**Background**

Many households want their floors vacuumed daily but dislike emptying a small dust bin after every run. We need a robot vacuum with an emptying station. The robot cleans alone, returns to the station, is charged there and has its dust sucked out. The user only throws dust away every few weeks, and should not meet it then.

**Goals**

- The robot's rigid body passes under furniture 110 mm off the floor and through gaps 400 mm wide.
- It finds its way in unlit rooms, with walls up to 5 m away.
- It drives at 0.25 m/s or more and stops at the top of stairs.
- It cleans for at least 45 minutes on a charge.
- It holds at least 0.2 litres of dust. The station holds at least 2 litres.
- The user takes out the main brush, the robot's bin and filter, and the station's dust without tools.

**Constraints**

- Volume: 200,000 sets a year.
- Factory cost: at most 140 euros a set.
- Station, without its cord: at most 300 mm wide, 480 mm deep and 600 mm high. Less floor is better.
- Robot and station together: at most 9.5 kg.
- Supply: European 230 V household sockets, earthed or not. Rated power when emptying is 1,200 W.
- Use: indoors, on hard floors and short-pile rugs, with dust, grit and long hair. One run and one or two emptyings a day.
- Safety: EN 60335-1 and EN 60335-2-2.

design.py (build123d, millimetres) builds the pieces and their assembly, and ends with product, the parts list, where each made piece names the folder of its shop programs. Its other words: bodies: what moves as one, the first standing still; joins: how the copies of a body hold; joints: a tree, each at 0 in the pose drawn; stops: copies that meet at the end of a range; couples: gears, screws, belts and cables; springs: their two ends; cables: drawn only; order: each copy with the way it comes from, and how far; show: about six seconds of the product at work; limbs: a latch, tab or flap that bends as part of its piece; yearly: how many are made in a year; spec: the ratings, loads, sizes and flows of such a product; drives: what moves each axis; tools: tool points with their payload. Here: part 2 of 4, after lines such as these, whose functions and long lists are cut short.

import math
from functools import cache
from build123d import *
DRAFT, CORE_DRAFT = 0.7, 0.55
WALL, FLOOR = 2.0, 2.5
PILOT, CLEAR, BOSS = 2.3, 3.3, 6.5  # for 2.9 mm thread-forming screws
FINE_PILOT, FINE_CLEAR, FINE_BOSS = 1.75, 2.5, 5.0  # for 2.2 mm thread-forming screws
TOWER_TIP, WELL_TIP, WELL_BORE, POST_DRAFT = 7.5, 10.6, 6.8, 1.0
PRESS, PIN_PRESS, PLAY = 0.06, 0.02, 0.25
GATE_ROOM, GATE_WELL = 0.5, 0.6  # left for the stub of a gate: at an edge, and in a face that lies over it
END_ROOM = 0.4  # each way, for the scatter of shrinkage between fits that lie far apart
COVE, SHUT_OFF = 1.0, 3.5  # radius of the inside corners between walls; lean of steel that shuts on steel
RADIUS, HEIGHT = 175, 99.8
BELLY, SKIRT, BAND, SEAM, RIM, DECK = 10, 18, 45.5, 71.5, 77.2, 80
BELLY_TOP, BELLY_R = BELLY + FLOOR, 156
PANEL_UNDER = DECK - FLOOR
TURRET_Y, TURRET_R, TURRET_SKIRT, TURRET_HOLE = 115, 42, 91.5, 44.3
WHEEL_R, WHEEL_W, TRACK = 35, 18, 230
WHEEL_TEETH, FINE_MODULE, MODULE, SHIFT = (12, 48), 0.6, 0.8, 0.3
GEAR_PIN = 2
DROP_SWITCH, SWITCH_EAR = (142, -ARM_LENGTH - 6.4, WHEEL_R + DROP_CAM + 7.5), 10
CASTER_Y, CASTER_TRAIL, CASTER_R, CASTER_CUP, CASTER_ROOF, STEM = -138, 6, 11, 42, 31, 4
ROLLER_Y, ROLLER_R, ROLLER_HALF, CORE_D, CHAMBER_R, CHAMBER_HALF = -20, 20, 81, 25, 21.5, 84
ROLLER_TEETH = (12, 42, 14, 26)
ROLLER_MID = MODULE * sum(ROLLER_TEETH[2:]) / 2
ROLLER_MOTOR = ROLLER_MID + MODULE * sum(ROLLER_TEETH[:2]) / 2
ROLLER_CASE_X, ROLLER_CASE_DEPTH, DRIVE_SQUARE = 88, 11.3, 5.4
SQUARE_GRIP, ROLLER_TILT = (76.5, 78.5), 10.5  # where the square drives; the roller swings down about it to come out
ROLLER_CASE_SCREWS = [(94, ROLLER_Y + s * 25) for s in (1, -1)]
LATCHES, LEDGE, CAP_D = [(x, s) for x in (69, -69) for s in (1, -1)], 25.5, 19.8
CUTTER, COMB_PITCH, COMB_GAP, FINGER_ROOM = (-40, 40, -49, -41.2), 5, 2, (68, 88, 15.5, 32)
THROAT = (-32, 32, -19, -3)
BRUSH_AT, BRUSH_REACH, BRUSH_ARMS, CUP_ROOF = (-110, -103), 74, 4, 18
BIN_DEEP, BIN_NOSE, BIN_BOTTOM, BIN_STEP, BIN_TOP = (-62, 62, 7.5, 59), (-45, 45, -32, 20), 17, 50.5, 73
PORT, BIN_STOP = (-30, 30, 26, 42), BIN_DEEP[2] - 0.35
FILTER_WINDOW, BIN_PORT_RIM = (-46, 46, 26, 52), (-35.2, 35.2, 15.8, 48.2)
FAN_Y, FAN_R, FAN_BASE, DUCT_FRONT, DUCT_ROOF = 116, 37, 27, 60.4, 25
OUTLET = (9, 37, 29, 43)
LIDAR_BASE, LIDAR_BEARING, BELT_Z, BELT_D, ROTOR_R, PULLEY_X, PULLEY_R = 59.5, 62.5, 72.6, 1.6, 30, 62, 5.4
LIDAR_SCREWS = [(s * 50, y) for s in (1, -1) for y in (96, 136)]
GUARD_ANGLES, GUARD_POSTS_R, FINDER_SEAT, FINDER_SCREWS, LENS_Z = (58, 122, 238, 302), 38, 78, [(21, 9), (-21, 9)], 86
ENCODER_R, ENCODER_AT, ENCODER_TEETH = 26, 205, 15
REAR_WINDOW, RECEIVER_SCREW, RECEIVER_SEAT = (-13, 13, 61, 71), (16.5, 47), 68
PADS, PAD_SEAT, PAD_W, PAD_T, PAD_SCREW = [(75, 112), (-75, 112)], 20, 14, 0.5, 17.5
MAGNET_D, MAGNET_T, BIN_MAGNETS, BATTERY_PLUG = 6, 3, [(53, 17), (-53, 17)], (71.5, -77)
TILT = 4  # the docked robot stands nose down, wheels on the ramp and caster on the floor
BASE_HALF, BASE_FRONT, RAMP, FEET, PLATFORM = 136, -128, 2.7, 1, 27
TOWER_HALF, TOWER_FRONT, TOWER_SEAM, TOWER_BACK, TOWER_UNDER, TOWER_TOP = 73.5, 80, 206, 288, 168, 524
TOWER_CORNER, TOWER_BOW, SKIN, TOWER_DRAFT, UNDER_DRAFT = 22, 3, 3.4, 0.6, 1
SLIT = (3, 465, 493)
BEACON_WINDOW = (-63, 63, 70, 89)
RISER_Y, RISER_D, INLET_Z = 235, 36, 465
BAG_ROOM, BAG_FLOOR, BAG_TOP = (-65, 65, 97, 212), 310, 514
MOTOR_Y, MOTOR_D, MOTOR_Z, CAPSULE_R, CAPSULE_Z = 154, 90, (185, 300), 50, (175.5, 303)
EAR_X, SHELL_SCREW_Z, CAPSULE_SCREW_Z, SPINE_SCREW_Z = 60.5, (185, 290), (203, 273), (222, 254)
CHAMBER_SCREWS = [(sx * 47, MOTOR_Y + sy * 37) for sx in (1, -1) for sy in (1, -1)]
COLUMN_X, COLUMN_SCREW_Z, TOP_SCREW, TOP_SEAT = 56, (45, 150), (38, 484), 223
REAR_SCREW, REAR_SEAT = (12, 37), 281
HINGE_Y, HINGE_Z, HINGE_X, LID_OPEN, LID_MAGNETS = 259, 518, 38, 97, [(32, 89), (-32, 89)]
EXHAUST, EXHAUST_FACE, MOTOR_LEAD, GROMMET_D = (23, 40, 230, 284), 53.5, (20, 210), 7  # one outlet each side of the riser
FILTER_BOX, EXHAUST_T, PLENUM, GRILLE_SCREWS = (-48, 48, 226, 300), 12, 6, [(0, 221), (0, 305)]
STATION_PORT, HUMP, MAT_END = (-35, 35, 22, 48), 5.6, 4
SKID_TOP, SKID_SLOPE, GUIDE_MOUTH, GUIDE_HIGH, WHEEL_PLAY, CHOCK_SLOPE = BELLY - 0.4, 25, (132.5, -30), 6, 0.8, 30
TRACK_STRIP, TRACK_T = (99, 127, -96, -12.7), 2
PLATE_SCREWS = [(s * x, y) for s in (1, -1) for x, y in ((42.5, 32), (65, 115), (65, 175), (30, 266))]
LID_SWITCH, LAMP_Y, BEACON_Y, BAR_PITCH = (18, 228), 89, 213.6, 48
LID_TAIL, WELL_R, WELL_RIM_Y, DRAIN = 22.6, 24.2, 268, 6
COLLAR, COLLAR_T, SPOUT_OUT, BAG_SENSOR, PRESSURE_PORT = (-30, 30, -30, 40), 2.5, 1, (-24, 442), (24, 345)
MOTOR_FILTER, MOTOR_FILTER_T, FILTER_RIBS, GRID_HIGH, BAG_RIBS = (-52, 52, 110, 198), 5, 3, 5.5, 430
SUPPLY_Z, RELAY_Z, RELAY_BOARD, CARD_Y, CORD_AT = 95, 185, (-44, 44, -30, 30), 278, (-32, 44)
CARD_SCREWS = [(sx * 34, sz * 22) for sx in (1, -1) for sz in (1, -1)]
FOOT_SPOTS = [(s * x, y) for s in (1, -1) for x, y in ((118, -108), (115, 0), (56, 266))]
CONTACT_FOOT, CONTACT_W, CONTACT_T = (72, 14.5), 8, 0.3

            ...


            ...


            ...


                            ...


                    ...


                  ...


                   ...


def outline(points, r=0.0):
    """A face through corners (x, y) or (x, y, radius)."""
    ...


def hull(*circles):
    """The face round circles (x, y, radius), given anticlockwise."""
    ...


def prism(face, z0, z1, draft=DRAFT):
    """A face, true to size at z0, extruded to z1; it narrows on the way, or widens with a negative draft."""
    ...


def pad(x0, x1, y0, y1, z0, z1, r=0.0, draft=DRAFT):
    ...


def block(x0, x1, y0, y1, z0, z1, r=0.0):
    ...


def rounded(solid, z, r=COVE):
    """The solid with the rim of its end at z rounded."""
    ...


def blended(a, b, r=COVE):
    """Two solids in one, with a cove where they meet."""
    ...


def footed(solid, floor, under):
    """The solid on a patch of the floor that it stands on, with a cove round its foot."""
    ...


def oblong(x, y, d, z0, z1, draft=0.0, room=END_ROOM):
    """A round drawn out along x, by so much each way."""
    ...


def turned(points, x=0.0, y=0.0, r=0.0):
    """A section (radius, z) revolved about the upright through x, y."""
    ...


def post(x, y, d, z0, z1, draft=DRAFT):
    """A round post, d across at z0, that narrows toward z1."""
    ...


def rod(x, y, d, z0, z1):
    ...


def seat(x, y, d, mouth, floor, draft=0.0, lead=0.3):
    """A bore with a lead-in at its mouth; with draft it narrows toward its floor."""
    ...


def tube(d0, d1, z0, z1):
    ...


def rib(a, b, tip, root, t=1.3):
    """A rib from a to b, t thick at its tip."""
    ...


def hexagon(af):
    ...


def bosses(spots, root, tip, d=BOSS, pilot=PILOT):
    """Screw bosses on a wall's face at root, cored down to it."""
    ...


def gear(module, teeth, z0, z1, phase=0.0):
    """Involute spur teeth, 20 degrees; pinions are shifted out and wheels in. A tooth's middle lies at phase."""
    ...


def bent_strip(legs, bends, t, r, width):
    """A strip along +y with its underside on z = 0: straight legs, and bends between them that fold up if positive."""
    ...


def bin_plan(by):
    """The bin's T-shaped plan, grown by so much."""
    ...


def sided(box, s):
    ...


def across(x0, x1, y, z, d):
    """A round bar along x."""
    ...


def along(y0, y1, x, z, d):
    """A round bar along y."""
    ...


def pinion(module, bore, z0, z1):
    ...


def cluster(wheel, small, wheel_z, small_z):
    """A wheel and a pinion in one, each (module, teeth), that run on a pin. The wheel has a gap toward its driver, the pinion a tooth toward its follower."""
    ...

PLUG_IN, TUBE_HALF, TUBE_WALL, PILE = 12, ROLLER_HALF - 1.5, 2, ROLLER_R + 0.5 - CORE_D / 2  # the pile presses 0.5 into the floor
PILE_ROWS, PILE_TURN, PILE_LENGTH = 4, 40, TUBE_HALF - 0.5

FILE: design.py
def make_roller_pile():
    """One strip. Open flutes lie between the strips, and the rows of the two halves are staggered."""
    with BuildPart() as pile:
        with BuildSketch(Plane.XZ):
            with Locations((CORE_D / 2 + PILE / 2, 0)):
                Rectangle(PILE, PILE_LENGTH)
        revolve(revolution_arc=PILE_TURN)
    return pile.part


def roller_plug():
    """A flanged cup that closes the tube and keeps hair from the bearing."""
    bore = CORE_D / 2 - TUBE_WALL
    return turned([(0, ROLLER_HALF), (17, ROLLER_HALF), (17, TUBE_HALF), (bore - 0.03, TUBE_HALF), (bore - 0.15, ROLLER_HALF - PLUG_IN), (bore - 1.8, ROLLER_HALF - PLUG_IN), (bore - 2, ROLLER_HALF - WALL, COVE), (0, ROLLER_HALF - WALL)])


def make_drive_plug():
    """Its socket grips the square over a short land behind a flared mouth, so that the roller can swing down on it."""
    half = DRIVE_SQUARE / 2 + 0.2
    with BuildPart() as plug:
        add(roller_plug())
        join(pad(-half - 2.2, half + 2.2, -half - 2.2, half + 2.2, ROLLER_HALF - 1, SQUARE_GRIP[0] - 4, 2))
        cut(block(-half, half, -half, half, SQUARE_GRIP[0], SQUARE_GRIP[1]), pad(-half, half, -half, half, SQUARE_GRIP[0], SQUARE_GRIP[0] - 2.2), pad(-half, half, -half, half, SQUARE_GRIP[1], ROLLER_HALF, 0, -15))
    return plug.part


IDLE_BEARING = ROLLER_HALF + 2


def make_idle_plug():
    with BuildPart() as plug:
        add(roller_plug())
        join(rod(0, 0, 8, ROLLER_HALF, IDLE_BEARING), rod(0, 0, 6 + PRESS, IDLE_BEARING, IDLE_BEARING + 5))  # for a 686 bearing
        cut(post(0, 0, 2.6, ROLLER_HALF - WALL, IDLE_BEARING + 3.5))
    return plug.part


def make_roller_cap():
    """Its flat side, toward -y, rests on the guard."""
    r = CAP_D / 2
    with BuildPart() as cap:
        add(prism(outline([(-r, -r, 8), (r, -r, 8), (r, r, r - 0.1), (-r, r, r - 0.1)]), IDLE_BEARING - 0.6, IDLE_BEARING + 7.4, 1))
        join(prism(outline([(-r - 2, -r, 6), (r + 2, -r, 6), (r + 2, r + 2, r + 1.9), (-r - 2, r + 2, r + 1.9)]), IDLE_BEARING - 0.6, CHAMBER_HALF - 0.4, 0))
        cut(seat(0, 0, 13.13, IDLE_BEARING - 0.6, IDLE_BEARING + 5, CORE_DRAFT), post(0, 0, 11, IDLE_BEARING + 5, IDLE_BEARING + 5.7, 20))
    return cap.part


# The roller's gear case lies along x from the roller to the motor; z points outboard from the motor's face.
ROLLER_PLANES, CLUSTER_GATE = ((2.5, 7), (7.5, 11)), 14.6
EAR_Z = ROLLER_CASE_SCREWS[0][0] - ROLLER_CASE_X


def roller_case_plan(inset=0.0):
    mid = (ROLLER_MID, 0, 20.4 - inset)
    return hull((0, 0, 13.6 - inset), mid, (ROLLER_MOTOR, 0, 14.4 - inset), mid)


def case_ear_holes():
    return [across(-3, 60, ROLLER_Y - y, EAR_Z, CLEAR) for _, y in ROLLER_CASE_SCREWS]


def make_roller_gear_case():
    with BuildPart() as case:
        add(prism(roller_case_plan(), ROLLER_CASE_DEPTH, 0))
        join(pad(0, FLOOR, -29, 29, ROLLER_CASE_DEPTH, 0, 0, 0.55), post(0, 0, CAP_D, 0, -3, 1))
        cut(rounded(prism(roller_case_plan(1.8), ROLLER_CASE_DEPTH, WALL), WALL))
        join(post(ROLLER_MID, 0, 5, 1, ROLLER_PLANES[0][0] - 0.3), post(ROLLER_MID, 0, 5, 1, -1.5))
        cut(seat(0, 0, 16.13, -3, WALL, CORE_DRAFT), seat(ROLLER_MID, 0, GEAR_PIN - PIN_PRESS, ROLLER_PLANES[0][0] - 0.3, 0))  # seat for a 688 bearing
        cut(rod(ROLLER_MOTOR, 0, 10.2, 0, WALL), *(rod(ROLLER_MOTOR, y, 2.7, 0, WALL) for y in (8, -8)), *case_ear_holes())  # face of a 385 motor
    return case.part


def make_roller_gear_cover():
    with BuildPart() as cover:
        add(prism(roller_case_plan(), ROLLER_CASE_DEPTH, ROLLER_CASE_DEPTH + WALL, 0))
        join(prism(roller_case_plan(1.9), ROLLER_CASE_DEPTH, ROLLER_CASE_DEPTH - 1.5, 0) - prism(roller_case_plan(3.1), ROLLER_CASE_DEPTH, 5, 0) - block(4, 29.5, -30, 30, 5, 15))  # locating lips
        cut(rod(ROLLER_MID, 0, GEAR_PIN + 0.1, 8, 12.2))
        cut(Pos(ROLLER_MID, 0) * tube(2 * CLUSTER_GATE - 3, 2 * CLUSTER_GATE + 3, ROLLER_CASE_DEPTH, ROLLER_CASE_DEPTH + GATE_WELL))  # the stub of the cluster's gate runs in this groove
        cut(post(ROLLER_MOTOR, 0, 8.5, ROLLER_CASE_DEPTH, ROLLER_CASE_DEPTH + GATE_WELL, 30))  # and the pinion's in this well
    return cover.part


def make_roller_pinion():
    return pinion(MODULE, 2.3, ROLLER_PLANES[1][0] - 1, ROLLER_PLANES[1][1])


def make_roller_cluster():
    return cluster((MODULE, ROLLER_TEETH[1]), (MODULE, ROLLER_TEETH[2]), ROLLER_PLANES[1], (ROLLER_PLANES[0][0] - 0.1, ROLLER_PLANES[1][0]))


def make_roller_gear():
    half, (z0, z1), end = DRIVE_SQUARE / 2, ROLLER_PLANES[0], SQUARE_GRIP[0] - ROLLER_CASE_X
    with BuildPart() as part:
        add(gear(MODULE, ROLLER_TEETH[3], z0, z1, 180 / ROLLER_TEETH[3]))
        join(post(0, 0, 10.6, z0, WALL, 20), rod(0, 0, 8 + PRESS, -2.4, WALL), post(0, 0, 8, -2.4, -5.6, 1.5), pad(-half, half, -half, half, -5.6, end), pad(-half + 0.1, half - 0.1, -half + 0.1, half - 0.1, end, end - 1.2, 0, 20))
        cut(post(0, 0, 3, z1, end + 0.5), tube(8, 15, z1 - 2, z1))
    return part.part


GUARD_UNDER, MOUTH = BELLY - FLOOR, 37


def make_roller_guard():
    catch = ROLLER_R + FLOOR + 0.02
    with BuildPart() as guard:
        with BuildSketch(Plane.XY.offset(GUARD_UNDER)):
            with Locations((0, ROLLER_Y)):
                RectangleRounded(174, 62, 4)
                RectangleRounded(2 * ROLLER_HALF + 2, MOUTH, 2, mode=Mode.SUBTRACT)
            with Locations([(s * (FINGER_ROOM[0] + FINGER_ROOM[1]) / 2, FINGER_ROOM[2] - 2) for s in (1, -1)]):  # pull tabs
                RectangleRounded(16, 15, 3)
        extrude(amount=FLOOR)
        cut(block(*grown(CUTTER, 0.1), BELLY - CUTTER_T, BELLY))
        # A comb shrouds the blade: hair reaches its edge only at the bottom of the gaps.
        teeth, edge, mouth = range(CUTTER[0], CUTTER[1] + 1, COMB_PITCH), CUTTER[3], ROLLER_Y - MOUTH / 2
        cut(*(block(x + (COMB_PITCH - COMB_GAP) / 2, x + (COMB_PITCH + COMB_GAP) / 2, edge - 0.5, mouth + 1, GUARD_UNDER, BELLY) for x in teeth[:-1]))
        join(*(pad(x - 1.2, x + 1.2, edge + 0.2, mouth - 0.9, BELLY - 0.1, BELLY + 1.5) for x in teeth))
        for x, s in LATCHES:
            hook = [(LEDGE + 0.1, BELLY - 1), (LEDGE + 1.8, BELLY - 1), (LEDGE + 1.5, catch + 3.1), (LEDGE + 0.5, catch + 3.1), (LEDGE - 0.6, catch + 1), (LEDGE - 0.6, catch - 0.4), (LEDGE + 0.1, catch - 0.4)]
            join(Plane.YZ * prism(outline([(ROLLER_Y + s * y, z) for y, z in hook]), x - 6, x + 6, 0) & latch_width(x))
        cut(*latch_windows())
    return guard.part


def latch_width(x):
    """A latch tapers, and with it the steel under its barb."""
    return pad(x - 5.5, x + 5.5, -60, 20, GUARD_UNDER - 1, 30, 0, SHUT_OFF)


def latch_windows():
    """The steel that forms each barb comes up through the guard. The barbs' backs slope at 45 degrees, so that the guard pulls off by hand."""
    section = [(LEDGE - 2.6, GUARD_UNDER - 1), (LEDGE + 0.3, GUARD_UNDER - 1), (LEDGE + 0.12, ROLLER_R + FLOOR - 0.1), (LEDGE - 0.78, ROLLER_R + FLOOR + 0.8), (LEDGE - 1.6, ROLLER_R + FLOOR + 0.8)]
    return [Plane.YZ * prism(outline([(ROLLER_Y + s * y, z) for y, z in section]), x - 6, x + 6, 0) & latch_width(x) for x, s in LATCHES]


LIP_SECTION = [(0, 0), (8, 0), (8, -1.2), (2, -1.2), (3.2, -6.7), (2, -6.7)]


def make_guard_lip():
    with BuildPart() as lip:
        with BuildSketch(Plane.YZ):
            add(outline(LIP_SECTION))
        extrude(amount=62, both=True)
    return lip.part


CUTTER_T, CUTTER_BEVEL = 0.5, 20


def make_hair_cutter():
    x0, x1, y0, y1 = CUTTER
    with BuildPart() as blade:
        with BuildSketch(Plane.YZ):
            add(outline([(y0, 0), (y1, 0), (y1 - CUTTER_T / tan(CUTTER_BEVEL), CUTTER_T), (y0, CUTTER_T)]))
        extrude(amount=x1, both=True)
    return blade.part


# ================================================================ side brush
BRUSH_Z, BRUSH_HEX, TUFT_ROOT, TUFT_T, TUFT_DIP, TUFT_LIFT = (5.4, 9), 5.5, 20, 1.8, 9, 3.9
TUFT_SEAT = Pos(TUFT_ROOT, 0, BRUSH_Z[1] - 0.2 - TUFT_T / 2) * Rot(0, TUFT_DIP, 0)  # x runs out and down along the tuft


def make_side_brush():
    z0, z1 = BRUSH_Z
    end = TUFT_ROOT + 9
    side = outline([(4, z0), (end - 6, z0), (end, z0 - 0.9), (end + 1, z0 - 0.9), (end + 1, z1), (4, z1)])
    arm = Plane.XZ * prism(side, -4, 4, 0) & pad(4.6, end, -2.7, 2.7, z0 - 1, z1, 0.8, -DRAFT)
    slot = prism(outline([(TUFT_ROOT - 0.2, -1.5), (end + 1, -1.5), (end + 1, 1.5), (TUFT_ROOT - 0.2, 1.5)]), 0, z1, 0) & TUFT_SEAT * block(-2, 12, -2, 2, -TUFT_T / 2, 5)
    with BuildPart() as brush:
        add(turned([(0, z0), (11, z0), (11, z0 + 2.2), (5.4, z0 + 2.2), (5.3, 15), (0, 15)]))
        join(*(Rot(0, 0, 360 * k / BRUSH_ARMS) * (arm - slot) for k in range(BRUSH_ARMS)))
        cut(prism(hexagon(BRUSH_HEX + 0.1), 10, 15, -DRAFT), rod(0, 0, 6.4, z0, 8), rod(0, 0, CLEAR, z0, 15))
    return brush.part


def make_tuft(lift=0.0):
    """Nylon bristles that fan out from their glued root, which the brush holds 9 degrees down: free, they reach 1 mm below the tyres. lift: how far the ramp or the floor bends their tips up."""
    with BuildPart() as tuft:
        add(TUFT_SEAT * block(0, 13, -1.5, 1.5, -TUFT_T / 2, TUFT_T / 2))
        for k in range(-3, 4):
            root, tip = ((TUFT_SEAT * Pos(*at)).position for at in ((11, 0.32 * k), (BRUSH_REACH - TUFT_ROOT + 0.5 - 0.2 * k * k, 2.8 * k, 0.9 * (k % 2))))
            tip += Vector(0, 0, lift)
            join(Solid.make_cylinder(0.5, (tip - root).length, Plane(root, z_dir=tip - root)))
    return tuft.part


# ================================================================ bin and air path
FILTER_Y, FILTER_T, PREFILTER_T, FLAP_T = 44.2, 10, 3, 1.5
FILTER_SIZE, BIN_POST = (112, 51), BIN_TOP - MAGNET_T - 0.2


def bin_body(inset):
    deep, nose = grown(BIN_DEEP, -inset), grown(BIN_NOSE, -inset)
    rooms = [rounded(pad(*plan, BIN_TOP, floor + inset, 5 - inset), floor + inset, COVE + WALL - inset) for plan, floor in ((deep, BIN_BOTTOM), (nose, BIN_STEP))]
    return blended(*rooms, COVE + inset)


def bin_outlet():
    return Plane.XZ * block(*FILTER_WINDOW, -55, -120, 3)


def filter_wedges(root, way, reach):
    """In the bin and on its lid; they press the filter on to its gasket."""
    face = FILTER_Y - 0.05 + (way < 0) * FILTER_SIZE[1] * tan(DRAFT)  # it leans with the bin's wall
    section = outline([(face - 2.4, root), (face, root), (face - 0.07, root + way * 6), (face - 1.8, root + way * 10), (face - 2.3, root + way * 10)])
    return [Plane.YZ * prism(section, s * 52, s * reach, 0) for s in (1, -1)]


def make_bin():
    floor = BIN_BOTTOM + WALL
    with BuildPart() as part:
        add(bin_body(0) - bin_body(WALL))
        join(footed(pad(*grown(THROAT, 1.5), BIN_STEP + 7, BIN_STEP + 1.5, 3.5, -DRAFT), BIN_STEP + WALL, BIN_STEP + 1))  # keeps dust from falling back
        join(*filter_wedges(floor - 0.5, 1, 60.3))
        join(*(rib((s * 56.65, FILTER_Y + 4), (s * 60.3, FILTER_Y + 4), 62, floor - 0.5) for s in (1, -1)))  # guides for the filter
        join(*(post(x, y, 8.6, BIN_POST, floor - 0.5, -0.55) for x, y in BIN_MAGNETS))
        cut(*(magnet_pocket(x, y, BIN_POST, -MAGNET_T) for x, y in BIN_MAGNETS), *(post(x, y, 4.8, BIN_POST - 5, BIN_BOTTOM - 1, -0.55) for x, y in BIN_MAGNETS))
        cut(pad(*THROAT, BIN_STEP + 7, BIN_STEP - 1, 2, -DRAFT), block(*PORT, BIN_BOTTOM, floor, 3), bin_outlet())
    return part.part


def make_bin_lid():
    with BuildPart() as lid:
        add(prism(bin_plan(0), BIN_TOP, BIN_TOP + WALL, 0))
        join(prism(bin_plan(-WALL - 0.15), BIN_TOP, BIN_TOP - 2.5, 0) - prism(outline([(-41.5, -28.5), (41.5, -28.5), (41.5, 11), (58.5, 11), (58.5, 55.5), (-58.5, 55.5), (-58.5, 11), (-41.5, 11)], 1.5), BIN_TOP, 60, 0))
        join(*(post(x, y, 8.6, BIN_TOP - MAGNET_T, BIN_TOP + 0.5, -DRAFT) for x, y in BIN_MAGNETS))
        cut(*(magnet_pocket(x, y, BIN_TOP - MAGNET_T, MAGNET_T) for x, y in BIN_MAGNETS))
        join(*filter_wedges(BIN_TOP + 0.5, -1, 58.8))
        for y in (2, 26):  # finger wells either side of the grip
            join(footed(rounded(pad(-24, 24, y - 10, y + 10, BIN_TOP + 0.5, BIN_TOP - 9, 6), BIN_TOP - 9, COVE + WALL), BIN_TOP, BIN_TOP + 1))
            cut(rounded(pad(-22, 22, y - 8, y + 8, BIN_TOP + WALL, BIN_TOP - 7, 4), BIN_TOP - 7))
        join(*(rod(x, 34, 4, BIN_TOP + 1, PANEL_UNDER - 0.1) for x in (45, -45)))  # the panel keeps the bin down on these
    return lid.part


FLAP, FLAP_ROOT = (-33, 33, 16.5, 45), 24
FILTER_RIM = tuple(s * size / 2 for size in FILTER_SIZE for s in (-1, 1))
SEALS = {  # outside, opening and thickness of the die-cut foam frames
    "throat": (grown(THROAT, 3.2), THROAT, 3),
    "filter": ((-50, 50, -17, 17), (-46, 46, -13, 13), 3),
    "rim": (FILTER_RIM, grown(FILTER_RIM, -5), 3),
    "bin": ((-45, 45, 8, 57), grown(BIN_PORT_RIM, 1.8), 6.2),
    "exhaust": (grown(EXHAUST, 3), EXHAUST, 3),
    "lid": (grown(BAG_ROOM, 3.5), BAG_ROOM, 3),
}
SEAL_CORNERS = {"throat": (5, 2), "filter": (5, 3), "rim": (1, 1), "bin": (8, 3), "exhaust": (4, 1), "lid": (21.5, 18)}


def seal(name):
    outside, opening, t = SEALS[name]
    with BuildPart() as part:
        add(block(*outside, 0, t, SEAL_CORNERS[name][0]))
        cut(block(*opening, 0, t, SEAL_CORNERS[name][1]))
    return part.part


def flat_piece(box, t, r):
    with BuildPart() as part:
        with BuildSketch():
            with Locations(((box[0] + box[1]) / 2, (box[2] + box[3]) / 2)):
                RectangleRounded(box[1] - box[0], box[3] - box[2], r)
        extrude(amount=t)
    return part.part


def flat_ring(outside, bore, t):
    with BuildPart() as part:
        with BuildSketch():
            Circle(outside / 2)
            if bore:
                Circle(bore / 2, mode=Mode.SUBTRACT)
        extrude(amount=t)
    return part.part


PREFILTER, FAN_RING = (-51.5, 51.5, 0, FILTER_SIZE[1]), (48, 34, 3)


def make_throat_seal(): return seal("throat")
def make_filter_seal(): return seal("filter")
def make_filter_gasket(): return seal("rim")
def make_bin_seal(): return seal("bin")
def make_port_flap(): return flat_piece(FLAP, FLAP_T, 3)
def make_prefilter(): return flat_piece(PREFILTER, PREFILTER_T, 2)
def make_fan_ring(): return flat_ring(*FAN_RING)


def duct_inlet():
    return Plane.XZ * block(*FILTER_WINDOW, 0, -64, 3)


def make_fan_duct():
    with BuildPart() as duct:
        for inset, mode in ((0, Mode.ADD), (WALL, Mode.SUBTRACT)):
            tail = outline([(-26 + inset, 68, 0), (26 - inset, 68, 0), (26 - inset, FAN_Y + 26 - inset), (-26 + inset, FAN_Y + 26 - inset)], 22 - inset)
            head = pad(*grown((-51, 51, DUCT_FRONT, 77), -inset), BELLY_TOP, 58.5 - inset, 3 - inset / 2)
            rooms = [rounded(room, top - inset, WALL - inset / 2) for room, top in ((head, 58.5), (prism(tail, BELLY_TOP, DUCT_ROOF - inset), DUCT_ROOF))]
            add(blended(*rooms, COVE + inset / 2), mode=mode)
        cut(duct_inlet(), rod(0, FAN_Y, FAN_RING[1], 20, 30))
    return duct.part


BOOT_FIT = 0.95  # it is stretched over the outlet


def make_outlet_boot():
    """Along z from the fan's outlet to the rear wall."""
    x0, x1, z0, z1 = OUTLET
    w, h = (BOOT_FIT * size / 2 for size in (x1 - x0, z1 - z0))
    with BuildPart() as boot:
        add(block(-w - 1.8, w + 1.8, -h - 1.8, h + 1.8, 0, 15, 3.8))
        cut(block(-w, w, -h, h, 0, 15, 2))
    return boot.part


# ================================================================ lidar, about its own axis; only the turret's outside shows
GUARD_POSTS = [polar(GUARD_POSTS_R, a) for a in GUARD_ANGLES]
CAP_R, CAP_T, BASE_TOP = TURRET_R - 1, 0.6, LIDAR_BASE + FLOOR


def make_lidar_base():
    ears = [(x, y - TURRET_Y) for x, y in LIDAR_SCREWS]
    with BuildPart() as base:
        with BuildSketch(Plane.XY.offset(LIDAR_BASE)):
            Circle(TURRET_HOLE + COVE)
            add(outline([(-55, -24), (56, -24), (77, -10), (77, 10), (56, 26), (-55, 26)], 5))
            add(outline([(-13, 38), (21, 38), (21, 52), (-13, 52)], 2))  # carries the beacon receivers
        extrude(amount=FLOOR)
        join(turned([(40, BASE_TOP), (40, BASE_TOP - 1), (45.1, BASE_TOP - 1), (45.1, BASE_TOP), (43.9, BASE_TOP, COVE), (43.6, DECK - 0.3), (41.9, DECK - 0.3), (41.6, BASE_TOP, COVE)]) - pad(30, 50, -21, 21, BELT_Z - 3, DECK, 0, -DRAFT))  # dark collar, open to the belt
        join(turned([(16.6, BASE_TOP - 1), (22, BASE_TOP - 1), (22, BASE_TOP), (20.8, BASE_TOP, 0.7), (20.6, LIDAR_BEARING + 7), (18.9, LIDAR_BEARING + 7), (18.58, LIDAR_BEARING + 6.7), (18.51, LIDAR_BEARING), (16.6, LIDAR_BEARING)]))  # seat for a 6805 bearing
        join(*(post(x, y, 7.4, TURRET_SKIRT, BASE_TOP - 1, -DRAFT) for x, y in GUARD_POSTS))
        cut(*(post(x, y, 4.8, TURRET_SKIRT - WALL, LIDAR_BASE - 1, -DRAFT) for x, y in GUARD_POSTS), *(rod(x, y, FINE_CLEAR, 85, 95) for x, y in GUARD_POSTS))
        bosses([RECEIVER_SCREW], BASE_TOP, RECEIVER_SEAT, FINE_BOSS, FINE_PILOT)
        cut(*(rod(x, y, CLEAR, 55, 65) for x, y in ears), rod(0, 0, 9, 55, 65), rod(*polar(ENCODER_R, ENCODER_AT), 3, 55, 65), rod(PULLEY_X, 0, 6.4, 55, 65), *(rod(PULLEY_X, y, 2.2, 55, 65) for y in (8, -8)))  # face of a 300 motor
    return base.part


def make_lidar_rotor():
    top, seat = LIDAR_BEARING + 7, BELT_Z - BELT_D / 2 - 0.1
    with BuildPart() as rotor:
        add(turned([(10.4, LIDAR_BEARING), (12.1, LIDAR_BEARING), (12.42, LIDAR_BEARING + 0.3), (12.49, top), (14, top), (14.3, top + 0.7, 0.7), (ROTOR_R + 1.8, top + 0.7), (ROTOR_R + 1.8, seat), (ROTOR_R, seat), (ROTOR_R - 0.05, 76.5), (ROTOR_R - 1.9, 76.5), (ROTOR_R - 2, top + 2.7, COVE), (10.6, top + 2.7)]))
        bosses(FINDER_SCREWS, top + 2.7, FINDER_SEAT, FINE_BOSS, FINE_PILOT)
        pitch = 360 / ENCODER_TEETH  # teeth that pass through the encoder; the narrow one marks the nose
        join(*(rib(polar(ENCODER_R, ENCODER_AT + pitch * k), polar(ENCODER_R, ENCODER_AT + pitch * (k + (0.5 if k else 0.25))), BASE_TOP + 3, top + 1.2) for k in range(ENCODER_TEETH)))
    return rotor.part


def lens_holes():
    return [along(-70, -18, x, LENS_Z, d) for x, d in ((0, 9), (17, 5))]


def make_lidar_hood():
    bottom, top = BELT_Z + BELT_D / 2 + 0.1, HEIGHT - 3.8
    with BuildPart() as hood:
        add(turned([(0, top), (ROTOR_R + 1.5, top, 2.5), (ROTOR_R + 1.8, bottom), (ROTOR_R + 0.03, bottom), (ROTOR_R, 76.5), (ROTOR_R - 0.5, 76.5), (ROTOR_R - 0.7, top - 1.6, 1), (0, top - 1.6)]))
        cut(*lens_holes())
    return hood.part


def guard_notch():
    return Plane.XZ * prism(outline([(-25, TURRET_SKIRT - 1), (25, TURRET_SKIRT - 1), (20, TURRET_SKIRT + 2.5), (-20, TURRET_SKIRT + 2.5)]), 30, 46, 0)


def make_turret_guard():
    roof = HEIGHT - 2.8
    with BuildPart() as guard:
        add(turned([(0, roof), (TURRET_R - 2, roof, COVE), (TURRET_R - 1.9, TURRET_SKIRT), (TURRET_R, TURRET_SKIRT), (TURRET_R - 0.15, HEIGHT - CAP_T), (0, HEIGHT - CAP_T)]))
        cut(guard_notch())
        bosses(GUARD_POSTS, roof, TURRET_SKIRT, FINE_BOSS, FINE_PILOT)
    return guard.part


def make_turret_cap():
    return flat_ring(2 * CAP_R, 0, CAP_T)


PULLEY_Z, PULLEY_BORE, PULLEY_FLANGE, PULLEY_GROOVE = (BELT_Z - 5.4, BELT_Z + 1.8), 2.05, 13, 1.85


def make_lidar_pulley():
    z0, z1 = PULLEY_Z
    with BuildPart() as pulley:
        add(tube(PULLEY_BORE, PULLEY_FLANGE, z0, z1))
        cut(tube(2 * PULLEY_R, 20, BELT_Z - PULLEY_GROOVE / 2, BELT_Z + PULLEY_GROOVE / 2))
    return pulley.part


# ================================================================ the station
LIFT = CASTER_R * (1 - cos(TILT)) - (CASTER_Y - CASTER_TRAIL) * sin(TILT)
DOCKED = Pos(0, 0, LIFT) * Rot(TILT, 0, 0)
# The ramp's top touches the tyres; its z = 0 is that face.
ON_RAMP = Pos(0, -WHEEL_R * sin(TILT), LIFT + WHEEL_R * cos(TILT)) * Rot(RAMP, 0, 0) * Pos(0, 0, -WHEEL_R)
# The tower's mouldings are drawn as x, height and distance ahead of the seam.
TOWER = Plane((0, TOWER_SEAM, 0), (1, 0, 0), (0, -1, 0)).location
MAT, MAT_T, COVER_TOP, PLATE_SEAT, LUG_Y = (-131, 131, BASE_FRONT + 4, MAT_END), 1, FEET + FLOOR, 5.4, 217


def base_plan(inset=0.0):
    half, neck = BASE_HALF - inset, TOWER_HALF - inset
    return outline([(-half, BASE_FRONT + inset), (half, BASE_FRONT + inset), (half, 104 - inset / 3, 40 - inset), (neck, 190 - inset / 3, 20 + inset), (neck, TOWER_BACK - inset), (-neck, TOWER_BACK - inset), (-neck, 190 - inset / 3, 20 + inset), (-half, 104 - inset / 3, 40 - inset)], TOWER_CORNER - inset)


def base_body(inset):
    """Ramp, duct hump and column platform, so far inside their outer faces."""
    plan = prism(base_plan(inset), FEET, 40)
    ramp = ON_RAMP * block(-150, 150, -150, 320, -60, -inset)
    hump = pad(*grown((-48, 48, 12, 230), -inset), 0, PLATFORM - inset, 10 - inset) & (DOCKED * block(-60, 60, -20, 260, -60, HUMP - inset))
    return plan & (ramp + hump + pad(-90, 90, 197 + inset, 300, 0, PLATFORM - inset))


def duct_plan(by):
    x0, x1, y0, _ = grown(STATION_PORT, by)
    return outline([(x0, y0 - 2, 4 + by), (x1, y0 - 2, 4 + by), (x1, RISER_Y + 18 + by), (x0, RISER_Y + 18 + by)], 24 + by)


def plate_plan(by=0.0):
    return (base_plan(SKIN + 0.3 - by) & Pos(0, 200 - 28 - by) * Face.make_rect(400, 400)).face()


def lug_holes():
    return [hole for s in (1, -1) for hole in (along(LUG_Y - 2, 360, s * COLUMN_X, COLUMN_SCREW_Z[0], CLEAR), along(REAR_SEAT - 8.5, 360, s * REAR_SCREW[0], REAR_SCREW[1], PILOT))]


def mat_plan(by=0.0):
    """Corners with their radii; the mat narrows between the wheel guides."""
    _, half, front, back = grown(MAT, by)
    side = [(half, front, TOWER_CORNER - 4), (half, GUIDE_MOUTH[1] - 3, 20), (half - 9, back, 3)]
    return side + [(-x, y, r) for x, y, r in side[::-1]]

def skids():
    """Ribs that lead the robot's belly up to the port seal; the outer two run on beside it, and keep the belly from crushing it."""
    crest, run = STATION_PORT[2] - 5.2, 14
    section = outline([(crest - run, -6), (70, -6), (70, SKID_TOP), (crest, SKID_TOP, 4), (crest - run, SKID_TOP - run * tan(SKID_SLOPE - TILT))])
    ends = {**dict.fromkeys(range(-30, 31, 15), crest - 0.4), 42.5: STATION_PORT[3] + 6, -42.5: STATION_PORT[3] + 6}
    return [DOCKED * (Plane.YZ * prism(section, x - 2, x + 2, 0)) & pad(x - 1.2, x + 1.2, 5, end, 8, 26) for x, end in ends.items()]


def wheel_guides(s):
    """A funnel that steers the tyre's outer face to within its play, and chocks that stop the tyre."""
    t, foot, top = 2.4, WHEEL_R * tan(CHOCK_SLOPE / 2) + 0.3, 20
    x, end = s * ((TRACK + WHEEL_W) / 2 + WHEEL_PLAY + t / 2), foot + GUIDE_HIGH / tan(CHOCK_SLOPE) + 2
    plan = [(s * GUIDE_MOUTH[0], GUIDE_MOUTH[1]), (s * (GUIDE_MOUTH[0] + t), GUIDE_MOUTH[1]), (x + s * t / 2, 0, 4), (x + s * t / 2, end), (x - s * t / 2, end), (x - s * t / 2, 0, 6)]
    funnel = prism(outline(plan, 0.8), top, 6, -0.55) & ON_RAMP * block(-150, 150, -60, 60, -2, GUIDE_HIGH)
    slope = ON_RAMP * (Plane.YZ * prism(outline([(foot, 0), (foot, -2), (40, -2), (40, GUIDE_HIGH), (end - 2, GUIDE_HIGH)]), -150, 150, 0))
    return [funnel, *(rib((s * TRACK / 2 + k, 0), (s * TRACK / 2 + k, end), top, 6, t) & slope for k in (-4.5, 4.5))]


def make_base():
    foot_y, foot_z = CONTACT_FOOT
    contacts = [(x, foot_y + 5) for x, _ in PADS]
    port = (*STATION_PORT[:2], *(y - (HUMP + 2) * sin(TILT) for y in STATION_PORT[2:]))  # under the tilted robot's
    with BuildPart() as base:
        add(base_body(0))
        cut(base_body(SKIN) & pad(-140, 140, -92, 300, 0, 40), ON_RAMP * prism(outline(mat_plan(0.2)), -MAT_T, 5, 0))
        # underneath: duct walls, ribs and the feet's posts
        under = base_body(SKIN / 2)
        ribs = [rib((s * x, -93), (s * x, end), FEET, 30, 1.6) for s in (1, -1) for x, end in ((20, 20), (56, 286), (92, 163), (108, 141), (122, 122))] + [rib((-134, y), (134, y), FEET, 30, 1.6) for y in (-60, -30)]
        ribs += [rib((s * 36, y), (s * end, y), FEET, 30, 1.6) for s in (1, -1) for y, end in ((42, 134), (100, 134), (130, 117), (160, 95), (190, 75), (220, 72))]
        posts = [post(x, y, 14, FEET, 30, -DRAFT) for x, y in FOOT_SPOTS[1:3] + FOOT_SPOTS[4:]]
        join(*(r & under for r in ribs), (prism(duct_plan(2), COVER_TOP, 30, -DRAFT) - prism(duct_plan(0), COVER_TOP, 30)) & under, *((p - post(p.center().X, p.center().Y, 10.5, FEET, 30)) & under for p in posts))
        cut(prism(plate_plan(0.2), 0, COVER_TOP, -DRAFT), *(pad(*sided(way, s), COVER_TOP, COVER_TOP + 4.5) for s in (1, -1) for way in ((44, 52, 60, 224), (50, 60, 60, 78))))  # ways for the wires
        join(*(pad(x - 6, x + 6, foot_y - 1, foot_y + 11, foot_z, foot_z - 2.5, 2, 0) for x, _ in contacts), *(post(x, y, BOSS, 5, foot_z - 1, -DRAFT) for x, y in contacts))
        cut(*(rod(x, y, PILOT, 6.5, foot_z) for x, y in contacts), *(block(x - 2.5, x + 2.5, foot_y - 10, foot_y - 3, 5, 20, 2) for x, _ in contacts))
        join(*(post(x, y, BOSS, PLATE_SEAT, 30, -DRAFT) & under for x, y in PLATE_SCREWS))
        pilot_room = base_body(1.9)
        cut(*(seat(x, y, PILOT + 0.05, PLATE_SEAT, PLATE_SEAT + 11.5, CORE_DRAFT) & pilot_room for x, y in PLATE_SCREWS))
        # under the docked robot: skids, the collar that backs the port seal, wheel guides
        collar = pad(*grown(port, 1.3), 24, 12, 4.3, -0.55) & DOCKED * block(-50, 50, 0, 70, HUMP - 1, HUMP + 2.6)
        join(*(skid - under for skid in skids()), collar, *wheel_guides(1), *wheel_guides(-1))
        # on the platform: the riser's socket, the column's lugs, the way for the contacts' wires
        join(*(pad(s * REAR_SCREW[0] - 3.3, s * REAR_SCREW[0] + 3.3, REAR_SEAT - 10, REAR_SEAT + 0.1, PLATFORM - 1, REAR_SCREW[1] + 3.3, 0, 0.55) for s in (1, -1)))
        cut(*(pad(s * REAR_SCREW[0] - 1.5, s * REAR_SCREW[0] + 1.5, REAR_SEAT - 8.2, REAR_SEAT - 1.8, PLATFORM - SKIN - 1, REAR_SCREW[1] - 3, 1) for s in (1, -1)))
        join(post(0, RISER_Y, RISER_D + 5, PLATFORM - 1, PLATFORM + 14), *(pad(s * COLUMN_X - 8, s * COLUMN_X + 8, LUG_Y - 0.2, LUG_Y + 3.2, PLATFORM - 1, COLUMN_SCREW_Z[0] + 6, 0, 0.6) for s in (1, -1)))
        cut(post(0, RISER_Y, RISER_D + 0.4, PLATFORM, PLATFORM + 15, -0.55), rod(0, RISER_Y, RISER_D - 4, 20, 30), *lug_holes(), *(rod(s * 48, 242, 8, 20, 30) for s in (1, -1)))
        cut(pad(*port, 24, 8, 3, -0.55))
    return base.part


def make_bottom_plate():
    with BuildPart() as cover:  # closes the duct, and unscrews to clear it
        add(prism(plate_plan(), FEET, COVER_TOP, 0))
        join(prism(duct_plan(-0.15), COVER_TOP, COVER_TOP + 1.2, 0) - prism(duct_plan(-1.4), COVER_TOP, 10, 0))
        join(*(post(x, y, 9.4, COVER_TOP - 0.5, PLATE_SEAT) for x, y in PLATE_SCREWS))
        cut(*(post(x, y, 6.2, FEET, PLATE_SEAT - WALL) + rod(x, y, CLEAR, FEET, PLATE_SEAT) for x, y in PLATE_SCREWS))
    return cover.part


def make_ramp_mat():
    with BuildPart() as mat:
        with BuildSketch():
            add(outline(mat_plan()))
        extrude(amount=MAT_T)
    return mat.part


def make_track_strip():
    """On it a wheel carries the belly clear of the port seal; off its end the wheel drops against its chocks."""
    return flat_piece(TRACK_STRIP, TRACK_T, 2)


LIP_ROOT, LIP_TOP, LIP_FLARE = HUMP + 2.4, BELLY + 0.6, 22


def make_port_seal():
    """Its lip flares outward, so that suction presses it harder on the belly; the collar backs its foot."""
    with BuildPart() as lip:
        add([block(*grown(STATION_PORT, 3.3), HUMP, LIP_ROOT, 6.3), pad(*grown(STATION_PORT, 3.3), LIP_ROOT, LIP_TOP, 6.3, -LIP_FLARE)])
        cut(block(*grown(STATION_PORT, 1.5), HUMP, LIP_ROOT, 4.5), pad(*grown(STATION_PORT, 2.3), LIP_ROOT, LIP_TOP, 5.3, -LIP_FLARE))
    return lip.part


FOOT_D = 14


def make_foot(): return flat_ring(FOOT_D, 0, FEET)
def make_lid_gasket(): return seal("lid")


CONTACT_LEGS, CONTACT_BENDS, CONTACT_R = [12, 27.35, 7], [28, -68], 3


def make_contact():
    with BuildPart() as leaf:
        add(bent_strip(CONTACT_LEGS, CONTACT_BENDS, CONTACT_T, CONTACT_R, CONTACT_W))
        cut(rod(0, 5, CLEAR, -1, 2))
    return leaf.part


def tower_corners(inset=0.0, back=TOWER_BACK):
    front, rear = (TOWER_HALF - inset - run * tan(TOWER_DRAFT) for run in (TOWER_SEAM - TOWER_FRONT - TOWER_BOW - inset, TOWER_BACK - TOWER_SEAM))
    nose, seam = TOWER_FRONT + inset, TOWER_HALF - inset
    return [(-seam, TOWER_SEAM, 0), (-front, nose + TOWER_BOW), (0, nose - TOWER_BOW / 2, 740 - inset), (front, nose + TOWER_BOW), (seam, TOWER_SEAM, 0), (rear, back - inset), (-rear, back - inset)]


def tower_plan(inset=0.0, back=TOWER_BACK):
    return outline(tower_corners(inset, back), TOWER_CORNER - inset)


def tower_body(inset, bottom, top, reach, draft=TOWER_DRAFT):
    """The tower's skin, so far inside, between two heights and from the seam to reach; its ends have draft."""
    return TOWER.inverse() * prism(tower_plan(inset), 0, 600, 0) & pad(-90, 90, bottom, top, 0, reach, 0, draft)


def ahead(y):
    return TOWER_SEAM - y


def shell_room():
    room = tower_body(SKIN, TOWER_UNDER + SKIN, 560, 140, UNDER_DRAFT).solid()
    return room.fillet(SKIN / 2, [e for e in room.edges() if e.center().Y < TOWER_UNDER + SKIN + 4 and e.center().Z > 1])


def shell_rebate():
    return tower_body(SKIN / 2, TOWER_UNDER + 6, 560, 3)


def spine_room():
    return tower_body(SKIN, 1, 560, -100)


def slit(by, z0, z1, draft=0.0):
    return pad(-SLIT[0] / 2 - by, SLIT[0] / 2 + by, SLIT[1] - by, SLIT[2] + by, z0, z1, SLIT[0] / 2 - 0.2, draft)


LAMP_Z = (SLIT[1] + SLIT[2]) / 2


def make_tower_shell():
    front = ahead(TOWER_FRONT)
    with BuildPart() as shell:
        add(TOWER.inverse() * prism(outline(tower_corners()[:5], TOWER_CORNER), 0, 600, 0) & pad(-90, 90, TOWER_UNDER, 700, 0, 140, 0, UNDER_DRAFT))
        fillet([e for e in shell.edges() if e.center().Y < TOWER_UNDER + 4 and e.center().Z > 1], 4)
        add(pad(-90, 90, 0, TOWER_TOP, 0, 140, 0, TOWER_DRAFT), mode=Mode.INTERSECT)
        cut(shell_room(), shell_rebate(), slit(0, front - 5, front + 1))
        spots = [(s * EAR_X, z) for s in (1, -1) for z in SHELL_SCREW_Z]
        join(*(post(x, z, BOSS, ahead(102), front, -DRAFT) & tower_body(SKIN / 2, 100, 560, 140) for x, z in spots))
        cut(*(rod(x, z, PILOT, ahead(102), ahead(102 - 13.5)) for x, z in spots))
        bosses([(0, LAMP_Z + k * BAR_PITCH / 2) for k in (1, -1)], front - SKIN, ahead(LAMP_Y), FINE_BOSS, FINE_PILOT)
    return shell.part


def make_light_guide():
    front = ahead(TOWER_FRONT)
    with BuildPart() as guide:
        add(slit(-0.03, front - SKIN - 0.5, front - 0.1, DRAFT))
        join(block(-4, 4, SLIT[1] - 3, SLIT[2] + 3, front - SKIN - 1.4, front - SKIN - 0.1, 2))
    return guide.part


SPINE_WELLS = [([(s * EAR_X, z) for s in (1, -1) for z in SPINE_SCREW_Z] + [(s * COLUMN_X, COLUMN_SCREW_Z[1]) for s in (1, -1)], LUG_Y), ([(s * COLUMN_X, COLUMN_SCREW_Z[0]) for s in (1, -1)], LUG_Y + 3), ([(s * TOP_SCREW[0], TOP_SCREW[1]) for s in (1, -1)], TOP_SEAT)]
SPINE_WELLS += [([(s * REAR_SCREW[0], REAR_SCREW[1]) for s in (1, -1)], REAR_SEAT)]


FILTER_LEDGE, PLENUM_Y, TRUNK_END = TOWER_BACK - EXHAUST_T, TOWER_BACK - EXHAUST_T - PLENUM, MOTOR_Y + EXHAUST_FACE + 2.2
GUTTER_Z = HINGE_Z - WELL_R


def exhaust_way(by=0.0):
    """Two trunks, a plenum and the filter's pocket, open to the back; so far outside their inner faces."""
    back = ahead(TOWER_BACK) + (1 if by else -1)
    rooms = [pad(*grown(FILTER_BOX, by), ahead(FILTER_LEDGE) + by, back, 0.5 + by, -DRAFT), pad(*grown(FILTER_BOX, by - 2.5), ahead(PLENUM_Y) + by, ahead(FILTER_LEDGE), 1 + by, -DRAFT)]
    return rooms + [pad(*grown(sided(EXHAUST, s), by), ahead(TRUNK_END), ahead(PLENUM_Y), 1 + by, -0.55) for s in (1, -1)]


def make_spine():
    back = ahead(TOWER_BACK)
    with BuildPart() as spine:
        add(tower_body(0, PLATFORM, TOWER_TOP, -100) - spine_room())
        join(tower_body(SKIN / 2 + 0.1, TOWER_UNDER + 7, TOWER_TOP - 2, 2.8) - tower_body(SKIN, 100, 560, 5))  # tongue into the shell
        # inside and behind
        within = tower_body(SKIN / 2, 1, 560, -100)
        join(*(rib((-66, z), (66, z), back + 12, back + 1, 1.5) & within for z in (60, 132, 315, 345, 375, 405, 435, 465)), *(rib((x, 315), (x, 465), back + 12, back + 1, 1.5) for x in (-45, -15, 15, 45)))
        join((tower_body(1, PLATFORM, TOWER_TOP, -100) & pad(-90, 90, HINGE_Z + 3, 560, back, ahead(WELL_RIM_Y))) - tower_body(SKIN + 2, 1, 560, -100))  # drips into the lid's well
        for spots, y in SPINE_WELLS:
            join(*(post(x, z, WELL_TIP, ahead(y), back, -POST_DRAFT) & within for x, z in spots))
            cut(*(post(x, z, WELL_BORE, ahead(y) - FLOOR, back - 1, -POST_DRAFT) for x, z in spots), *(rod(x, z, CLEAR, ahead(y) - 3, ahead(y)) for x, z in spots))
        bosses([(x, middle + z) for middle in (SUPPLY_Z, RELAY_Z) for x, z in CARD_SCREWS], ahead(CARD_Y + 8.4), ahead(CARD_Y))
        join(*exhaust_way(WALL), *(post(x, z, BOSS, back + 9.5, back + 1, -DRAFT) for x, z in GRILLE_SCREWS))  # keeps the motor's hot, dusty air from the boards and the riser
        cut(*exhaust_way(), *(seat(x, z, PILOT + 0.05, back, back + 7.8, CORE_DRAFT) for x, z in GRILLE_SCREWS))
        cut(rod(*CORD_AT, 12, back - 1, back + SKIN), block(-DRAIN / 2 - 0.6, DRAIN / 2 + 0.6, GUTTER_Z - 2.6, GUTTER_Z + 3, back - 1, back + SKIN, 1))
    return spine.part


def make_exhaust_grille():
    """Shuts the exhaust filter in its pocket."""
    x0, x1, z0, z1 = FILTER_BOX
    with BuildPart() as grille:
        with BuildSketch():
            with Locations((0, (z0 + z1) / 2)):
                RectangleRounded(x1 - x0 + 5, GRILLE_SCREWS[1][1] - GRILLE_SCREWS[0][1] + 10, 4)
                with GridLocations(x1 - 2, 6, 2, 11):
                    SlotOverall(x1 - 6, 3.5, mode=Mode.SUBTRACT)
            with Locations(GRILLE_SCREWS):
                Circle(CLEAR / 2, mode=Mode.SUBTRACT)
        extrude(amount=FLOOR)
    return grille.part


def make_exhaust_seal(): return seal("exhaust")


def make_column_front():
    with BuildPart() as column:
        add(block(-TOWER_HALF, TOWER_HALF, PLATFORM, TOWER_UNDER - GATE_ROOM, 0, SKIN))  # gated at its top edge, under the tower
        fillet(column.faces().sort_by(Axis.Z)[-1].edges().filter_by(Axis.Y), 2)
        cut(block(*BEACON_WINDOW, 0, SKIN, 4))
        bosses([(s * COLUMN_X, z) for s in (1, -1) for z in COLUMN_SCREW_Z], 0, ahead(LUG_Y))
        bosses([(k * BAR_PITCH / 2, BEACON_Z) for k in (1, -1)], 0, ahead(BEACON_Y), FINE_BOSS, FINE_PILOT)
        join(*(rib((s * (TOWER_HALF - SKIN - 1), PLATFORM + 4), (s * (TOWER_HALF - SKIN - 1), TOWER_UNDER - 4), -5, 0.5) for s in (1, -1)))
    return column.part


def make_beacon_window():
    x0, x1, z0, z1 = BEACON_WINDOW
    with BuildPart() as pane:
        add(block(x0 + END_ROOM, x1 - END_ROOM, z0 + 0.1, z1 - 0.1, 0, SKIN - 0.3, 3.9))
        join(block(*grown(BEACON_WINDOW, 2.5), -1.2, 0, 5))
    return pane.part


BEAM_Z, BEAM_X = (BEACON_WINDOW[2] + BEACON_WINDOW[3]) / 2, 1.7


def make_beacon_hood():
    """Two tunnels behind the window: the wall between them gives the left and the right lamp each its own side."""
    front, back = -1.2, ahead(BEACON_Y) + 0.3
    with BuildPart() as hood:
        add(pad(-7.5, 7.5, BEAM_Z - 4, BEAM_Z + 4, front, back, 1.5))
        cut(*(pad(*sided((0.55, 6, BEAM_Z - 2.5, BEAM_Z + 2.5), s), front, back, 0.5, 0.55) for s in (1, -1)))
    return hood.part


# ---------------------------------------------------------------- inside the tower
DECK_UNDER, LID_UNDER, SPOUT_D = BAG_TOP - FLOOR, TOWER_TOP - FLOOR, 34
FLANGE_Z = [z + k * 37 * tan(0.55) for z, k in ((CAPSULE_Z[1] - 3.2, 1), (CAPSULE_Z[1], -1))]  # the capsule's top flange, at its screws


FILTER_SEAT = BAG_FLOOR + FLOOR + FILTER_RIBS
GRID_SEAT, WELL_FLANGE, SENSOR_HOLES = FILTER_SEAT + MOTOR_FILTER_T, HINGE_Y - 9, {BAG_SENSOR: 5, PRESSURE_PORT: 3}
PEG, HOLDER_PEGS, WELL_PEGS = 2, (COLLAR[0] - 1.7, COLLAR[1] + 1.7), [(s * 20, WELL_FLANGE + 4) for s in (1, -1)]  # they locate the bag holder and the lid's well


def on_rear_wall(x, z, out=0.0):
    """A place on the chamber's rear wall, so far behind its inner face; y runs up the wall, z into the chamber."""
    return Pos(x, BAG_ROOM[3] + out - (BAG_TOP - z) * tan(0.55), z) * Rot(90 - 0.55, 0, 0)


def chamber_side_cores():
    """Each with the way it draws."""
    rear = [along(205, 330, x, z, d) for (x, z), d in {(0, INLET_Z): SPOUT_D + 0.1, **SENSOR_HOLES, (HOLDER_PEGS[0], INLET_Z): PEG + 0.1}.items()]
    rear += [Plane.XZ * oblong(HOLDER_PEGS[1], INLET_Z, PEG + 0.1, -205, -330, room=PLAY)]  # the holder's second peg only keeps it from turning
    rear += [block(*sided((TOP_SCREW[0] - 5, TOP_SCREW[0] + 5, 213, 330), s), TOP_SCREW[1] - 6, DECK_UNDER + 0.5) for s in (1, -1)]
    return [*((core, "+Y") for core in rear), *((across(s * (HINGE_X - 6), s * 120, HINGE_Y, HINGE_Z, 2 - PIN_PRESS), "+X" if s > 0 else "-X") for s in (1, -1))]


def deck_gusset(x):
    foot = DECK_UNDER - 15
    section = outline([(BAG_ROOM[3] + 1.5, DECK_UNDER + 0.5), (BAG_ROOM[3] + 1.5, foot), (WELL_FLANGE - 1, foot), (WELL_FLANGE - 0.5, DECK_UNDER + 0.5)])
    return Plane.YZ * prism(section, x - 2, x + 2, 0) & pad(x - 1.3, x + 1.3, 200, 280, DECK_UNDER + 0.5, foot - 1)


def chamber_ribs():
    """Ribs that stand the bag off the walls, and a ring and ribs that stand the filter off the floor."""
    (_, half, front, back), floor = BAG_ROOM, BAG_FLOOR + FLOOR - 0.5
    lines = [((s * (half - 3.6), y), (s * (half - 0.2), y)) for s in (1, -1) for y in range(MOTOR_Y - 36, MOTOR_Y + 37, 24)]
    lines += [((x, y + k * 3.6), (x, y + k * 0.2)) for y, k in ((front, 1), (back, -1)) for x in range(-39, 40, 26)]
    ring = pad(*grown(MOTOR_FILTER, 1.5), GRID_SEAT, floor, 11.5, -DRAFT) - pad(*MOTOR_FILTER, GRID_SEAT, floor, 10)
    rays = [rib(polar(31, a, (0, MOTOR_Y)), polar(75, a, (0, MOTOR_Y)), FILTER_SEAT, floor) & block(*grown(MOTOR_FILTER, 0.7), floor, GRID_SEAT, 10.7) for a in range(0, 360, 20)]
    bars = [rib((x, MOTOR_Y - half), (x, MOTOR_Y + half), FILTER_SEAT, floor) for x, half in ((3.5, 26), (-3.5, 26), (17.5, 20), (-17.5, 20))]
    return [*(rib(a, b, BAG_RIBS, floor, 1.1) for a, b in lines), ring, *rays, *bars]


def magnet_pocket(x, y, mouth, depth):
    return seat(x, y, MAGNET_D + 0.15, mouth, mouth + depth, CORE_DRAFT, 0.2)


LID_MAGNET_SINK = 0.4


def make_bag_chamber():
    *holes, _, _, left_pin, right_pin = (core for core, _ in chamber_side_cores())
    with BuildPart() as chamber:
        add(blended(rounded(pad(*grown(BAG_ROOM, 3), BAG_TOP, BAG_FLOOR, 21, 0.55), BAG_FLOOR, COVE + FLOOR), block(-80, 80, 0, HINGE_Y + 2.6, DECK_UNDER, BAG_TOP)))
        add(prism(tower_plan(SKIN + 0.3), BAG_FLOOR - 1, BAG_TOP + 1, 0), mode=Mode.INTERSECT)
        cut(rounded(pad(*BAG_ROOM, BAG_TOP, BAG_FLOOR + FLOOR, 18, 0.55), BAG_FLOOR + FLOOR))
        for s in (1, -1):
            x = s * TOP_SCREW[0]
            join(Plane.XZ * post(x, TOP_SCREW[1], BOSS, -TOP_SEAT, -213.5, -DRAFT), deck_gusset(s * 52))
            join(*(pad(s * HINGE_X + k - 1.5, s * HINGE_X + k + 1.5, HINGE_Y - 2.6, HINGE_Y + 2.6, BAG_TOP, HINGE_Z) + across(s * HINGE_X + k - 1.4, s * HINGE_X + k + 1.4, HINGE_Y, HINGE_Z, 5) for k in (-4.4, 4.4)))
            cut(along(214.5, TOP_SEAT, x, TOP_SCREW[1], PILOT))
        bosses(CHAMBER_SCREWS, BAG_FLOOR, FLANGE_Z[1])
        join(*(post(x, y, 8.2, DECK_UNDER + 0.5, BAG_TOP - 5) for x, y in LID_MAGNETS))
        cut(*(magnet_pocket(x, y, BAG_TOP, -MAGNET_T - LID_MAGNET_SINK) for x, y in LID_MAGNETS))
        join(post(LID_SWITCH[0] + SWITCH_EAR, LID_SWITCH[1], FINE_BOSS, DECK_UNDER + 0.5, DECK_UNDER - 5))
        cut(rod(LID_SWITCH[0] + SWITCH_EAR, LID_SWITCH[1], FINE_PILOT, BAG_TOP - 6, BAG_TOP), rod(LID_SWITCH[0] - 12, LID_SWITCH[1], 5, 500, 520), *holes, left_pin, right_pin, *(rod(x, y, PEG + 0.1, DECK_UNDER, BAG_TOP) for x, y in WELL_PEGS))
        cut(*(block(x - 2.2, x + 2.2, MOTOR_Y - half, MOTOR_Y + half, BAG_FLOOR, BAG_FLOOR + FLOOR, 2) for x in range(-21, 22, 7) for half in [round(math.sqrt(29 ** 2 - (abs(x) + 2) ** 2))]))  # grille over the motor
        join(*chamber_ribs())
    return chamber.part


def make_filter_grid():
    """Pressed over the filter's ring; the bag rests on its bars, and air passes between them."""
    x0, x1, y0, y1 = MOTOR_FILTER
    with BuildPart() as grid:
        add(pad(*grown(MOTOR_FILTER, 3.3), GRID_SEAT - 3, GRID_SEAT + WALL, 13.3))
        cut(pad(*grown(MOTOR_FILTER, 1.5), GRID_SEAT - 3, GRID_SEAT, 11.5), block(*grown(MOTOR_FILTER, -3), GRID_SEAT, GRID_SEAT + WALL, 7))
        join(*(rib((x, y0 + 1), (x, y1 - 1), GRID_SEAT + GRID_HIGH, GRID_SEAT, 1.5) for x in range(-42, 43, 12)), rib((x0 + 1, MOTOR_Y), (x1 - 1, MOTOR_Y), GRID_SEAT + WALL, GRID_SEAT, 2))
    return grid.part


def collar_room():
    return pad(COLLAR[0] - 0.4, COLLAR[1] + 0.4, COLLAR[2] - 0.1, COLLAR[3], 0, COLLAR_T + 0.2, 0.5)


def make_bag_holder():
    """A U of rails on the rear wall; the bag's collar slides down behind them."""
    x0, x1, y0, _ = COLLAR
    gap, top = COLLAR_T + 0.2, 26
    with BuildPart() as holder:
        add(pad(x0 - 3, x1 + 3, y0 - 2.6, top, 0, gap + 1.6, 2))
        join(*(post(x, 0, PEG, 0, -2, 3) for x in HOLDER_PEGS))
        cut(collar_room())
        cut(prism(outline([(x0 + 4, y0 + 4, 4), (x1 - 4, y0 + 4, 4), (x1 - 4, top - 6), (x1, top + 2), (x0, top + 2), (x0 + 4, top - 6)]), gap, gap + 2, 0))
    return holder.part


def tail_plan(inset, back=TOWER_BACK):
    """The tower's rear end, so far inside its skin."""
    half = TOWER_HALF - inset - (TOWER_BACK - TOWER_SEAM) * tan(TOWER_DRAFT)
    return outline([(-half, TOWER_SEAM, 0), (half, TOWER_SEAM, 0), (half, back - inset), (-half, back - inset)], TOWER_CORNER - inset)


def well_room():
    """What the lid's tail sweeps, and a gutter from its lowest point out to the back. The front face stops the open lid."""
    stop = HINGE_Y + LID_TAIL * cos(LID_OPEN) + (LID_UNDER - HINGE_Z) * sin(LID_OPEN)
    behind_stop = pad(-90, 90, stop + 0.02, 320, GUTTER_Z, HINGE_Z, 0, -0.55)
    trough = across(-90, 90, HINGE_Y, HINGE_Z, 2 * WELL_R) & prism(tail_plan(SKIN + 1.8), HINGE_Z, GUTTER_Z - 1, 0.55)
    gutter = [pad(-half, half, HINGE_Y - 1, 320, GUTTER_Z + step, HINGE_Z, 0, -SHUT_OFF) for half, step in ((DRAIN / 2 - 1.2, 0), (DRAIN / 2, 1))]
    return (trough + gutter) & behind_stop


def make_lid_well():
    """Closes the tower's top behind the deck: what falls in past the lid stays out of the mains compartment."""
    plan, bottom, side = tail_plan(SKIN + 0.3), GUTTER_Z - WALL, DRAIN / 2 + WALL
    under = DECK_UNDER - WALL
    flange = outline([(WELL_FLANGE, DECK_UNDER), (WELL_FLANGE, under), (HINGE_Y - 1.5, under, COVE), (HINGE_Y - 1.2, under - 3), (HINGE_Y, under - 3), (HINGE_Y, DECK_UNDER)])
    with BuildPart() as well:
        add(across(-90, 90, HINGE_Y, HINGE_Z, 2 * (WELL_R + WALL)) & pad(-90, 90, HINGE_Y - 1.5, 320, DECK_UNDER, bottom - 1, 0, 0.55))
        join(Plane.YZ * prism(flange, -90, 90, 0), pad(-side, side, HINGE_Y, 320, bottom, DECK_UNDER, 0, -SHUT_OFF))
        add(prism(plan, DECK_UNDER, bottom - 1, 0.55), mode=Mode.INTERSECT)
        join(prism(plan, DECK_UNDER, HINGE_Z, 0.55) & pad(-90, 90, WELL_RIM_Y, 320, DECK_UNDER, HINGE_Z), block(-DRAIN / 2, DRAIN / 2, TOWER_BACK - SKIN - 2, TOWER_BACK + 1.5, bottom, GUTTER_Z + 1))
        join(*(post(x, y, PEG, DECK_UNDER, DECK_UNDER + 2, 3) for x, y in WELL_PEGS))
        cut(well_room())
    return well.part
